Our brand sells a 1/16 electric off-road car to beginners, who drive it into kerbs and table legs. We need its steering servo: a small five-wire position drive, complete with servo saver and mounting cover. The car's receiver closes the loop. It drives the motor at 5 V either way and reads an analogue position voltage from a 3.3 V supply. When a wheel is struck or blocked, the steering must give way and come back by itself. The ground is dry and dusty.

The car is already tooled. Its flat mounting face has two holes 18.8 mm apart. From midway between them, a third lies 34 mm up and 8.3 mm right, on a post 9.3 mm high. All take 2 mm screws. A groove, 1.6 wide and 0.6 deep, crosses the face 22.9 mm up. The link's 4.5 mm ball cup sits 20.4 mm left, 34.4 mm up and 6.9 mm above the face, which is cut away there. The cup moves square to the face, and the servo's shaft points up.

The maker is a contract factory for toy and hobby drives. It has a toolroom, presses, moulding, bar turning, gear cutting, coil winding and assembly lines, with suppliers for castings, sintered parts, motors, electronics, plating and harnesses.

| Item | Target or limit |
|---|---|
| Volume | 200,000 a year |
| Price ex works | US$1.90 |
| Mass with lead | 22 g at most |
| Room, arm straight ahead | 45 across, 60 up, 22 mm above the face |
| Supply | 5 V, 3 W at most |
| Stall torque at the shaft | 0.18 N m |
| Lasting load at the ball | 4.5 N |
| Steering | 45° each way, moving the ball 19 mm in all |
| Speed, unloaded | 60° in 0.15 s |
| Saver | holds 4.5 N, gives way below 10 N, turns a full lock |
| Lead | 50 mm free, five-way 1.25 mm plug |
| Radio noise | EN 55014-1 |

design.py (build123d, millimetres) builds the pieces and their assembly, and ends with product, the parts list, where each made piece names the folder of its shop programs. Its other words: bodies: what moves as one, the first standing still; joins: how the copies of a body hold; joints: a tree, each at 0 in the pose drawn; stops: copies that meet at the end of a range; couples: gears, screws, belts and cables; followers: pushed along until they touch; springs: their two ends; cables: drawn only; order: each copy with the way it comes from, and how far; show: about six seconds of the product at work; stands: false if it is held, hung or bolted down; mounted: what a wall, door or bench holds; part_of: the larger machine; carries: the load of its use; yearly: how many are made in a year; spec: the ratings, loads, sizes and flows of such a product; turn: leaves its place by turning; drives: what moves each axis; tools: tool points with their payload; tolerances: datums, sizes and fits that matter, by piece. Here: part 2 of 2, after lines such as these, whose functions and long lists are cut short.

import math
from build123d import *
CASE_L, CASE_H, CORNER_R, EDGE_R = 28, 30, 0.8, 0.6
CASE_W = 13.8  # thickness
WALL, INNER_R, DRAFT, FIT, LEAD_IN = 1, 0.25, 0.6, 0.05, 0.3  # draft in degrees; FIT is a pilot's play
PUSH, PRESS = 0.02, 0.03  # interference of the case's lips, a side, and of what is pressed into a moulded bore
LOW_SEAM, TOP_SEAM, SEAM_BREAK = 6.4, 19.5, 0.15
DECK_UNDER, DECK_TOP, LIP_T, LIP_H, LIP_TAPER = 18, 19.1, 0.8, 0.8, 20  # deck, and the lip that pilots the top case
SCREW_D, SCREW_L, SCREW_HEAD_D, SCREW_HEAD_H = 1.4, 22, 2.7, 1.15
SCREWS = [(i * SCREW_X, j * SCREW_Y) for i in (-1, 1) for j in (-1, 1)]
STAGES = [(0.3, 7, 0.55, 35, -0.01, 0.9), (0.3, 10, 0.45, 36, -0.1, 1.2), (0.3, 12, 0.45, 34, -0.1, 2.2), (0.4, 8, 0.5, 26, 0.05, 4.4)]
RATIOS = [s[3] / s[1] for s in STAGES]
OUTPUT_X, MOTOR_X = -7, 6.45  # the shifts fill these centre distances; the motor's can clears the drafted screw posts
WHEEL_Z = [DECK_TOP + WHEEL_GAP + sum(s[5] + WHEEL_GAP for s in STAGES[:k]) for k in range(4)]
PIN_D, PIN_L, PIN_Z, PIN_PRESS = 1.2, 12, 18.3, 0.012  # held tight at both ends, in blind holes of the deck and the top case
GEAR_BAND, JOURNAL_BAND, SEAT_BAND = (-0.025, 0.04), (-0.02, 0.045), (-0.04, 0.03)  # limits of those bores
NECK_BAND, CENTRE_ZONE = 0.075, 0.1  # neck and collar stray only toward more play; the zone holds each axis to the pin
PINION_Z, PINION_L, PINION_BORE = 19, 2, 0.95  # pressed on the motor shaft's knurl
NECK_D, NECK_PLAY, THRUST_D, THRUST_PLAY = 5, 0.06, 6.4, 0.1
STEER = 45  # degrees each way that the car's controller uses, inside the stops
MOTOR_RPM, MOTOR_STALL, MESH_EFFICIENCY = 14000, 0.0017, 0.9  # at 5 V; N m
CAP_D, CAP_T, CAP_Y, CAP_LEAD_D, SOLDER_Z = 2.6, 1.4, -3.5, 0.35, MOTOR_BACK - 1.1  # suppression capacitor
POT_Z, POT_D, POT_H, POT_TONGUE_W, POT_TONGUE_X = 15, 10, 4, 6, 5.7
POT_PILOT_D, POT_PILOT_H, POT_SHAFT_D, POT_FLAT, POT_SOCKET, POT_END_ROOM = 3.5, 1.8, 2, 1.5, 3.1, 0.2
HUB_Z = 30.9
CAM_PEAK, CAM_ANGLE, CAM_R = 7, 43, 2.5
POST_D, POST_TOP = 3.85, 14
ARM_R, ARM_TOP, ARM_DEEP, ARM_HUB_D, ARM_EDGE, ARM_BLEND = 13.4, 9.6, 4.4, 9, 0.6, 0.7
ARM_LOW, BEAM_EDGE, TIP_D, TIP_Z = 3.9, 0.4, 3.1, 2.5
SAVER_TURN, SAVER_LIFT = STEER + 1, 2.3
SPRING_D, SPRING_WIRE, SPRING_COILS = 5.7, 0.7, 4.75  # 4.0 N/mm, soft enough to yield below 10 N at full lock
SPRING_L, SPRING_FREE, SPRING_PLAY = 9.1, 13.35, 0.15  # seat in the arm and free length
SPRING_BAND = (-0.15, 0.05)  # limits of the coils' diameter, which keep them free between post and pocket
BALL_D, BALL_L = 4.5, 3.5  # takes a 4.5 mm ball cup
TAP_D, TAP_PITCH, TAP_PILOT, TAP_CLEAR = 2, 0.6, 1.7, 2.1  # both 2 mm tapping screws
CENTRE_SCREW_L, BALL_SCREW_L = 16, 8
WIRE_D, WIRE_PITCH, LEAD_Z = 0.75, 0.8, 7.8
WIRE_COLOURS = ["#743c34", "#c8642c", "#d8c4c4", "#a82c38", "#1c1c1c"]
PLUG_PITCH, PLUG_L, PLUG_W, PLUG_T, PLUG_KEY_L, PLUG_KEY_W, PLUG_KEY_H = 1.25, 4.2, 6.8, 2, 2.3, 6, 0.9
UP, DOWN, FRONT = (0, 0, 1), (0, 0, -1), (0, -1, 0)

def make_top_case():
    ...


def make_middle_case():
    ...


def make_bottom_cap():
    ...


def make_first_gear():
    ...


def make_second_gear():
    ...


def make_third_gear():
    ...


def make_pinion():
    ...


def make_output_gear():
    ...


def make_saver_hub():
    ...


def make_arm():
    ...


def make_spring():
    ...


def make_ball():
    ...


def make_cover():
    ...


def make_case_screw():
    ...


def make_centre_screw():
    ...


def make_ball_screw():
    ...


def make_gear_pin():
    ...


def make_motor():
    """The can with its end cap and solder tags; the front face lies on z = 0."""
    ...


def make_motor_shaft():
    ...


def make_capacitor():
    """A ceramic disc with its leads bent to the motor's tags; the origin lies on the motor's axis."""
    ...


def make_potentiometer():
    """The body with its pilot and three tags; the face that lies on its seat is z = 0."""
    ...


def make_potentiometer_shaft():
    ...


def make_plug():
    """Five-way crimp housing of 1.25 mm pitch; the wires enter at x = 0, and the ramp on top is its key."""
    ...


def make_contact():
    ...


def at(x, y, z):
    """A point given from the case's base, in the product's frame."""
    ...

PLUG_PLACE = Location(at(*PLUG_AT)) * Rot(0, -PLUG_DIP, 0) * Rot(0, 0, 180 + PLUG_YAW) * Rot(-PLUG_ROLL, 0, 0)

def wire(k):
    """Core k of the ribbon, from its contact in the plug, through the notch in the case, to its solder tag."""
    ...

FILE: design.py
if __name__ == "__main__":
    case_screw, contact = make_case_screw(), make_contact()
    assembly = Compound(children=[
        Location(at(0, 0, 0)) * make_middle_case(),  # Middle case-1
        Location(at(0, 0, 0)) * make_top_case(),  # Top case-1
        Location(at(0, 0, 0)) * make_bottom_cap(),  # Bottom cap-1
        Location(at(0, 0, 0)) * make_cover(),  # Cover-1
        *[Location(at(x, y, SCREW_HEAD_H), (180, 0, 0)) * case_screw for x, y in SCREWS],  # Case screw
        Location(at(MOTOR_X, 0, DECK_UNDER)) * make_motor(),  # Motor-1
        Location(at(MOTOR_X, 0, DECK_UNDER)) * make_motor_shaft(),  # Motor shaft-1
        Location(at(MOTOR_X, 0, SOLDER_Z)) * make_capacitor(),  # Capacitor-1
        Location(at(MOTOR_X, 0, PINION_Z)) * make_pinion(),  # Pinion-1
        Location(at(OUTPUT_X, 0, POT_Z)) * make_potentiometer(),  # Potentiometer-1
        Location(at(OUTPUT_X, 0, POT_Z)) * make_potentiometer_shaft(),  # Potentiometer shaft-1
        Location(at(0, 0, PIN_Z)) * make_gear_pin(),  # Gear pin-1
        Location(at(0, 0, WHEEL_Z[0])) * make_first_gear(),  # First gear-1
        Location(at(OUTPUT_X, 0, WHEEL_Z[1])) * make_second_gear(),  # Second gear-1
        Location(at(0, 0, WHEEL_Z[2])) * make_third_gear(),  # Third gear-1
        Location(at(OUTPUT_X, 0, WHEEL_Z[3])) * make_output_gear(),  # Output gear-1
        Location(at(OUTPUT_X, 0, HUB_Z)) * make_saver_hub(),  # Saver hub-1
        Location(at(OUTPUT_X, 0, HUB_Z)) * make_arm(),  # Arm-1
        Location(at(OUTPUT_X, 0, HUB_Z + POST_TOP - SPRING_L)) * make_spring(),  # Spring-1
        Location(at(OUTPUT_X, 0, HUB_Z + POST_TOP)) * make_centre_screw(),  # Centre screw-1
        Location(at(OUTPUT_X - ARM_R, 0, HUB_Z + TIP_Z - BALL_L / 2)) * make_ball(),  # Ball-1
        Location(at(OUTPUT_X - ARM_R, 0, HUB_Z + TIP_Z - BALL_L), (180, 0, 0)) * make_ball_screw(),  # Ball screw-1
        PLUG_PLACE * make_plug(),  # Plug-1
        *[PLUG_PLACE * Pos(0, (2 - k) * PLUG_PITCH, 0) * contact for k in range(5)],  # Contact
    ])

RATIO = math.prod(RATIOS)
STALL = round(MOTOR_STALL * RATIO * MESH_EFFICIENCY ** len(STAGES), 2)
RATED = round(STALL / 3, 2)
LINK_LOAD = round(1000 * RATED / ARM_R, 1)  # N at the ball
BALL_AT = at(OUTPUT_X - ARM_R, 0, HUB_Z + TIP_Z - BALL_L / 2)
MOTOR = "brushed DC motor N20, knurled shaft 1, 5 V, 14000 rpm, stall 1.7 mN m at 0.6 A"
POT = "servo potentiometer 10 mm, 5k linear, 200 deg, flatted shaft 2"
PLUG = "5-way wire-to-board plug, 1.25 mm pitch, with crimp contacts, 1 A"
CONTACTS = [f"Contact-{k}" for k in range(1, 6)]
GLOSS, MATT = "#1d1d21 plastic", "#2c2c30 plastic"


def tapping_thread(length):
    return [{"male": True, "d": TAP_D, "pitch": -TAP_PITCH, "from": [0, 0, 0], "to": [0, 0, -length]}]


def case_fits(pin_z, *bores):
    """The limits of a case part's pin hole, and of the bores (x, z, band) that are placed from it and from the upper seam."""
    return {"datums": [[0, (CASE_W - WALL) / 2, TOP_SEAM], [0, 0, pin_z]],
            "features": [{"at": [(PIN_D - PIN_PRESS) / 2, 0, pin_z], "size": SEAT_BAND}, *({"at": [x, 0, z], "size": band, "position": CENTRE_ZONE} for x, z, band in bores)]}


product = {
    "name": "Five-wire RC car steering servo with saver and mounting cover",
    "yearly": 200000,
    "pieces": {
        "Middle case": {"folder": "middle_case", "material": "PA6-GF30", "finish": GLOSS},
        "Top case": {"folder": "top_case", "material": "PA6-GF30", "finish": GLOSS},
        "Bottom cap": {"folder": "bottom_cap", "material": "PA6-GF30", "finish": GLOSS},
        "Cover": {"folder": "cover", "material": "PA6", "finish": MATT},
        # Unlike materials meet in each mesh and at the output's neck.
        "Pinion": {"folder": "pinion", "material": "brass C360", "finish": "brass"},
        "First gear": {"folder": "first_gear", "material": "PA6", "finish": "#e9e4d2 plastic"},
        "Second gear": {"folder": "second_gear", "material": "acetal (POM)", "finish": "white plastic"},
        "Third gear": {"folder": "third_gear", "material": "PA6-GF30", "finish": MATT},
        "Output gear": {"folder": "output_gear", "material": "acetal (POM)", "finish": MATT},
        "Saver hub": {"folder": "saver_hub", "material": "PA6", "finish": MATT},
        "Arm": {"folder": "arm", "material": "PA6-GF30", "finish": MATT},
        "Spring": {"folder": "spring", "material": "spring steel", "finish": "nickel"},
        "Ball": {"folder": "ball", "material": "brass C360", "finish": "nickel"},
        "Case screw": {"bought": f"TAPPING {SCREW_D}x{SCREW_L}", "finish": "blackened steel"},
        "Centre screw": {"bought": "flanged pan-head tapping screw 2 x 16, blunt end, cross recess", "material": "steel", "finish": "blackened steel", "grams": 0.55, "threads": tapping_thread(CENTRE_SCREW_L)},
        "Ball screw": {"bought": "pan-head tapping screw 2 x 8, blunt end, cross recess", "material": "steel", "finish": "blackened steel", "grams": 0.25, "threads": tapping_thread(BALL_SCREW_L)},
        "Gear pin": {"bought": f"hardened and ground steel axle pin {PIN_D} x {PIN_L}", "material": "steel", "finish": "steel", "grams": 0.1},
        "Motor": {"bought": MOTOR, "material": "steel", "finish": "zinc steel", "grams": 5.4},
        "Motor shaft": {"bought": MOTOR, "material": "steel", "finish": "steel", "grams": 0.1},
        "Capacitor": {"bought": "ceramic disc capacitor 100 nF 50 V", "material": "ceramic, tinned copper leads", "finish": "#c98a2e plastic", "grams": 0.03},
        "Potentiometer": {"bought": POT, "material": "bakelite, brass tags", "finish": "black plastic", "grams": 0.8},
        "Potentiometer shaft": {"bought": POT, "material": "steel", "finish": "steel", "grams": 0.15},
        "Plug": {"bought": PLUG, "material": "PA6", "finish": "#e4e0e4 plastic", "grams": 0.06},
        "Contact": {"bought": PLUG, "material": "phosphor bronze", "finish": "tin", "grams": 0.015},
    },
    # The fine teeth and the spring's close pocket need these sizes held closer than the rest.
    "tolerances": {
        "Middle case": case_fits((PIN_Z + DECK_TOP) / 2, (MOTOR_X, (DECK_UNDER + DECK_TOP) / 2, SEAT_BAND), (OUTPUT_X, DECK_UNDER, JOURNAL_BAND),
                                 (OUTPUT_X, POT_Z + POT_PILOT_H / 2, SEAT_BAND)),
        "Top case": case_fits(CASE_H, (OUTPUT_X, CASE_H, (0, NECK_BAND))),
        **{gear: {"features": [{"at": [0, 0, WALL], "size": GEAR_BAND}]} for gear in ("First gear", "Second gear", "Third gear")},
        "Output gear": {"features": [{"at": [0, NECK_D / 2, CASE_H - WHEEL_Z[3]], "size": (-NECK_BAND, 0)},
                                     {"at": [(PRESS - POT_SHAFT_D) / 2, 0, POT_SOCKET / 2], "size": SEAT_BAND}]},
        "Spring": {"features": [{"at": [SPRING_D / 2, 0, SPRING_L / 2], "size": SPRING_BAND}]},
    },
    "bodies": {
        "frame": ["Middle case-1"],
        "output": ["Output gear-1", "Potentiometer shaft-1", "Saver hub-1", "Centre screw-1", "Spring-1"],
        "arm": ["Arm-1", "Ball-1", "Ball screw-1"],
        "third gear": ["Third gear-1"],
        "second gear": ["Second gear-1"],
        "first gear": ["First gear-1"],
        "rotor": ["Motor shaft-1", "Pinion-1"],
    },
    "joins": [
        ["Pinion-1", "Motor shaft-1", "press"],
        ["Output gear-1", "Potentiometer shaft-1", "press"],
        ["Gear pin-1", "Middle case-1", "press"],
        ["Gear pin-1", "Top case-1", "press"],
        # The next three, and the bottom cap's tight tabs, hold while the case is turned over; the case screws then clamp them all.
        ["Motor-1", "Middle case-1", "press"],
        ["Potentiometer-1", "Middle case-1", "press"],
        ["Top case-1", "Middle case-1", "press"],
        ["Capacitor-1", "Motor-1", "solder"],
    ],
    "joints": [
        # The range is the controller's; the output gear meets its stop at STOP_ANGLE, well inside the potentiometer's track.
        {"name": "steer", "type": "hinge", "on": "frame", "moves": "output", "at": at(OUTPUT_X, 0, CASE_H), "axis": UP, "range": [-STEER, STEER]},
        {"name": "saver", "type": "turn-slide", "on": "output", "moves": "arm", "at": at(OUTPUT_X, 0, HUB_Z + CAM_PEAK), "axis": UP,
         "range": {"turn": [-SAVER_TURN, SAVER_TURN], "slide": [0, SAVER_LIFT]}},
        {"name": "third gear", "type": "hinge", "on": "frame", "moves": "third gear", "at": at(0, 0, WHEEL_Z[2] + 1), "axis": UP},
        {"name": "second gear", "type": "hinge", "on": "frame", "moves": "second gear", "at": at(OUTPUT_X, 0, WHEEL_Z[1] + 1), "axis": UP},
        {"name": "first gear", "type": "hinge", "on": "frame", "moves": "first gear", "at": at(0, 0, WHEEL_Z[0] + 1), "axis": UP},
        {"name": "rotor", "type": "hinge", "on": "frame", "moves": "rotor", "at": at(MOTOR_X, 0, DECK_UNDER), "axis": UP},
    ],
    "stops": [{"joint": "saver.turn", "at": way * SAVER_TURN, "between": ["Arm-1", "Saver hub-1"]} for way in (-1, 1)],
    "couples": [
        {"follows": "third gear", "drive": "steer", "ratio": -RATIOS[3], "between": ["Third gear-1", "Output gear-1"]},
        {"follows": "second gear", "drive": "third gear", "ratio": -RATIOS[2], "between": ["Second gear-1", "Third gear-1"]},
        {"follows": "first gear", "drive": "second gear", "ratio": -RATIOS[1], "between": ["First gear-1", "Second gear-1"]},
        {"follows": "rotor", "drive": "first gear", "ratio": -RATIOS[0], "between": ["Pinion-1", "First gear-1"]},
    ],
    "followers": [{"joint": "saver.slide", "between": ["Arm-1", "Saver hub-1"], "toward": -1}],
    "springs": [{"copy": "Spring-1", "from": ["arm", at(OUTPUT_X, 0, HUB_Z + POST_TOP - SPRING_L)], "to": ["output", at(OUTPUT_X, 0, HUB_Z + POST_TOP)]}],
    # The peak is the motor's stall through the four meshes, for seconds only; a third of it is taken as the lasting torque.
    # Both hold at the output shaft. The saver passes the lasting torque without moving, and is meant to yield short of the peak.
    "drives": [{"joint": "steer", "by": ["Motor-1", "Motor shaft-1"], "rated": RATED, "peak": STALL, "speed": round(6 * MOTOR_RPM / RATIO), "brake": False}],
    "carries": [{"on": ["Ball-1"], "newtons": LINK_LOAD, "way": [0, 1, 0]}],  # the steering link's working load
    "tools": [{"on": "Ball-1", "at": BALL_AT, "payload_kg": round(LINK_LOAD / 10, 2)}],
    # Supply: the car's receiver board, on its 7.4 V pack; the car's power switch cuts both rails.
    # The receiver must cut the current of a lasting stall, and try again after a pause.
    #   Motor rail: H-bridge, 5 V either way, 0.6 A stalled -> red and black cores (30 AWG, contacts 1 A) -> motor tags, 100 nF across them.
    #   Sensor rail: 3.3 V, 0.7 mA -> brown (ground) and white (plus) cores -> ends of the track; wiper -> orange core -> analogue input.
    "cables": [{"d": WIRE_D, "finish": f"{colour} plastic", "through": wire(k)} for k, colour in enumerate(WIRE_COLOURS)],
    "order": [
        {"put": ["Middle case-1"]},
        # The ready-crimped lead is soldered to the motor's and the potentiometer's tags on the bench, outside the case.
        {"group": "harness", "steps": [
            {"put": ["Motor-1", "Motor shaft-1"]},
            {"put": ["Pinion-1"], "from": UP, "travel": 5},
            {"put": ["Capacitor-1"], "from": DOWN, "travel": 5},
            {"put": ["Potentiometer-1", "Potentiometer shaft-1"], "from": [-1, 0, 0], "travel": 10},
            {"put": ["Plug-1", *CONTACTS], "from": [-1, 0, 0], "travel": 10}]},
        # With the case upside down, both are pressed home, the lead is laid in its notch, and the cap is pushed on.
        {"put": ["@harness"], "from": DOWN, "travel": 25},
        {"put": ["Bottom cap-1"], "from": DOWN, "travel": 12},
        # Upright on its cap, with the potentiometer in the middle of its track; pin and gears are greased as they go on.
        {"put": ["Gear pin-1"], "from": UP, "travel": 5},
        {"put": ["First gear-1"], "from": UP, "travel": 12},
        {"put": ["Second gear-1"], "from": UP, "travel": 12},
        {"put": ["Third gear-1"], "from": UP, "travel": 12},
        {"put": ["Output gear-1"], "from": UP, "travel": 12},
        {"put": ["Top case-1"], "from": UP, "travel": 18},
        {"put": [f"Case screw-{k}" for k in range(1, 5)], "from": DOWN, "travel": 25},
        {"put": ["Saver hub-1"], "from": UP, "travel": 6},
        {"group": "arm", "steps": [
            {"put": ["Arm-1"]},
            {"put": ["Ball-1"], "from": DOWN, "travel": 5},
            {"put": ["Ball screw-1"], "from": DOWN, "travel": 10}]},
        # The hub's well is filled with silicone grease, which also goes on the cam, the post and both seats of the spring.
        {"put": ["@arm"], "from": UP, "travel": 20},
        {"put": ["Spring-1"], "from": UP, "travel": 10},
        {"put": ["Centre screw-1"], "from": UP, "travel": 20},
        {"put": ["Cover-1"], "from": [0, -1, 0], "travel": 10},
    ],
    "show": [
        {"move": {"steer": STEER}, "seconds": 1},
        {"move": {"steer": -STEER}, "seconds": 1.6},
        {"move": {"steer": 0}, "seconds": 1},
        {"move": {"saver.turn": STEER}, "seconds": 0.6},
        {"move": {"saver.turn": -STEER}, "seconds": 1.2},
        {"move": {"saver.turn": 0}, "seconds": 0.6},
    ],
    # In the car the case lies on the chassis with its band in a groove, the cover is screwed down over it by its three lugs,
    # and the plug sits in the receiver; chassis and screws are the car's
    "stands": False,
    "mounted": ["Middle case-1", "Cover-1", "Plug-1"],
    "part_of": "1/16 RC off-road car",
    "spec": {
        "grams": 19, "volts": 5, "watts": 3,
        "work": [{"drive": "rotor", "by": "motor", "out": "steer", "travel": 2 * STEER, "newtons": round(1000 * STALL / 3), "rated": 1000 * MOTOR_STALL}],
        "loads": [{"on": "Ball-1", "newtons": round(1000 * STALL / ARM_R), "way": [0, 1, 0], "at": BALL_AT}, {"joint": "steer", "newton_metres": STALL}],
    },
}
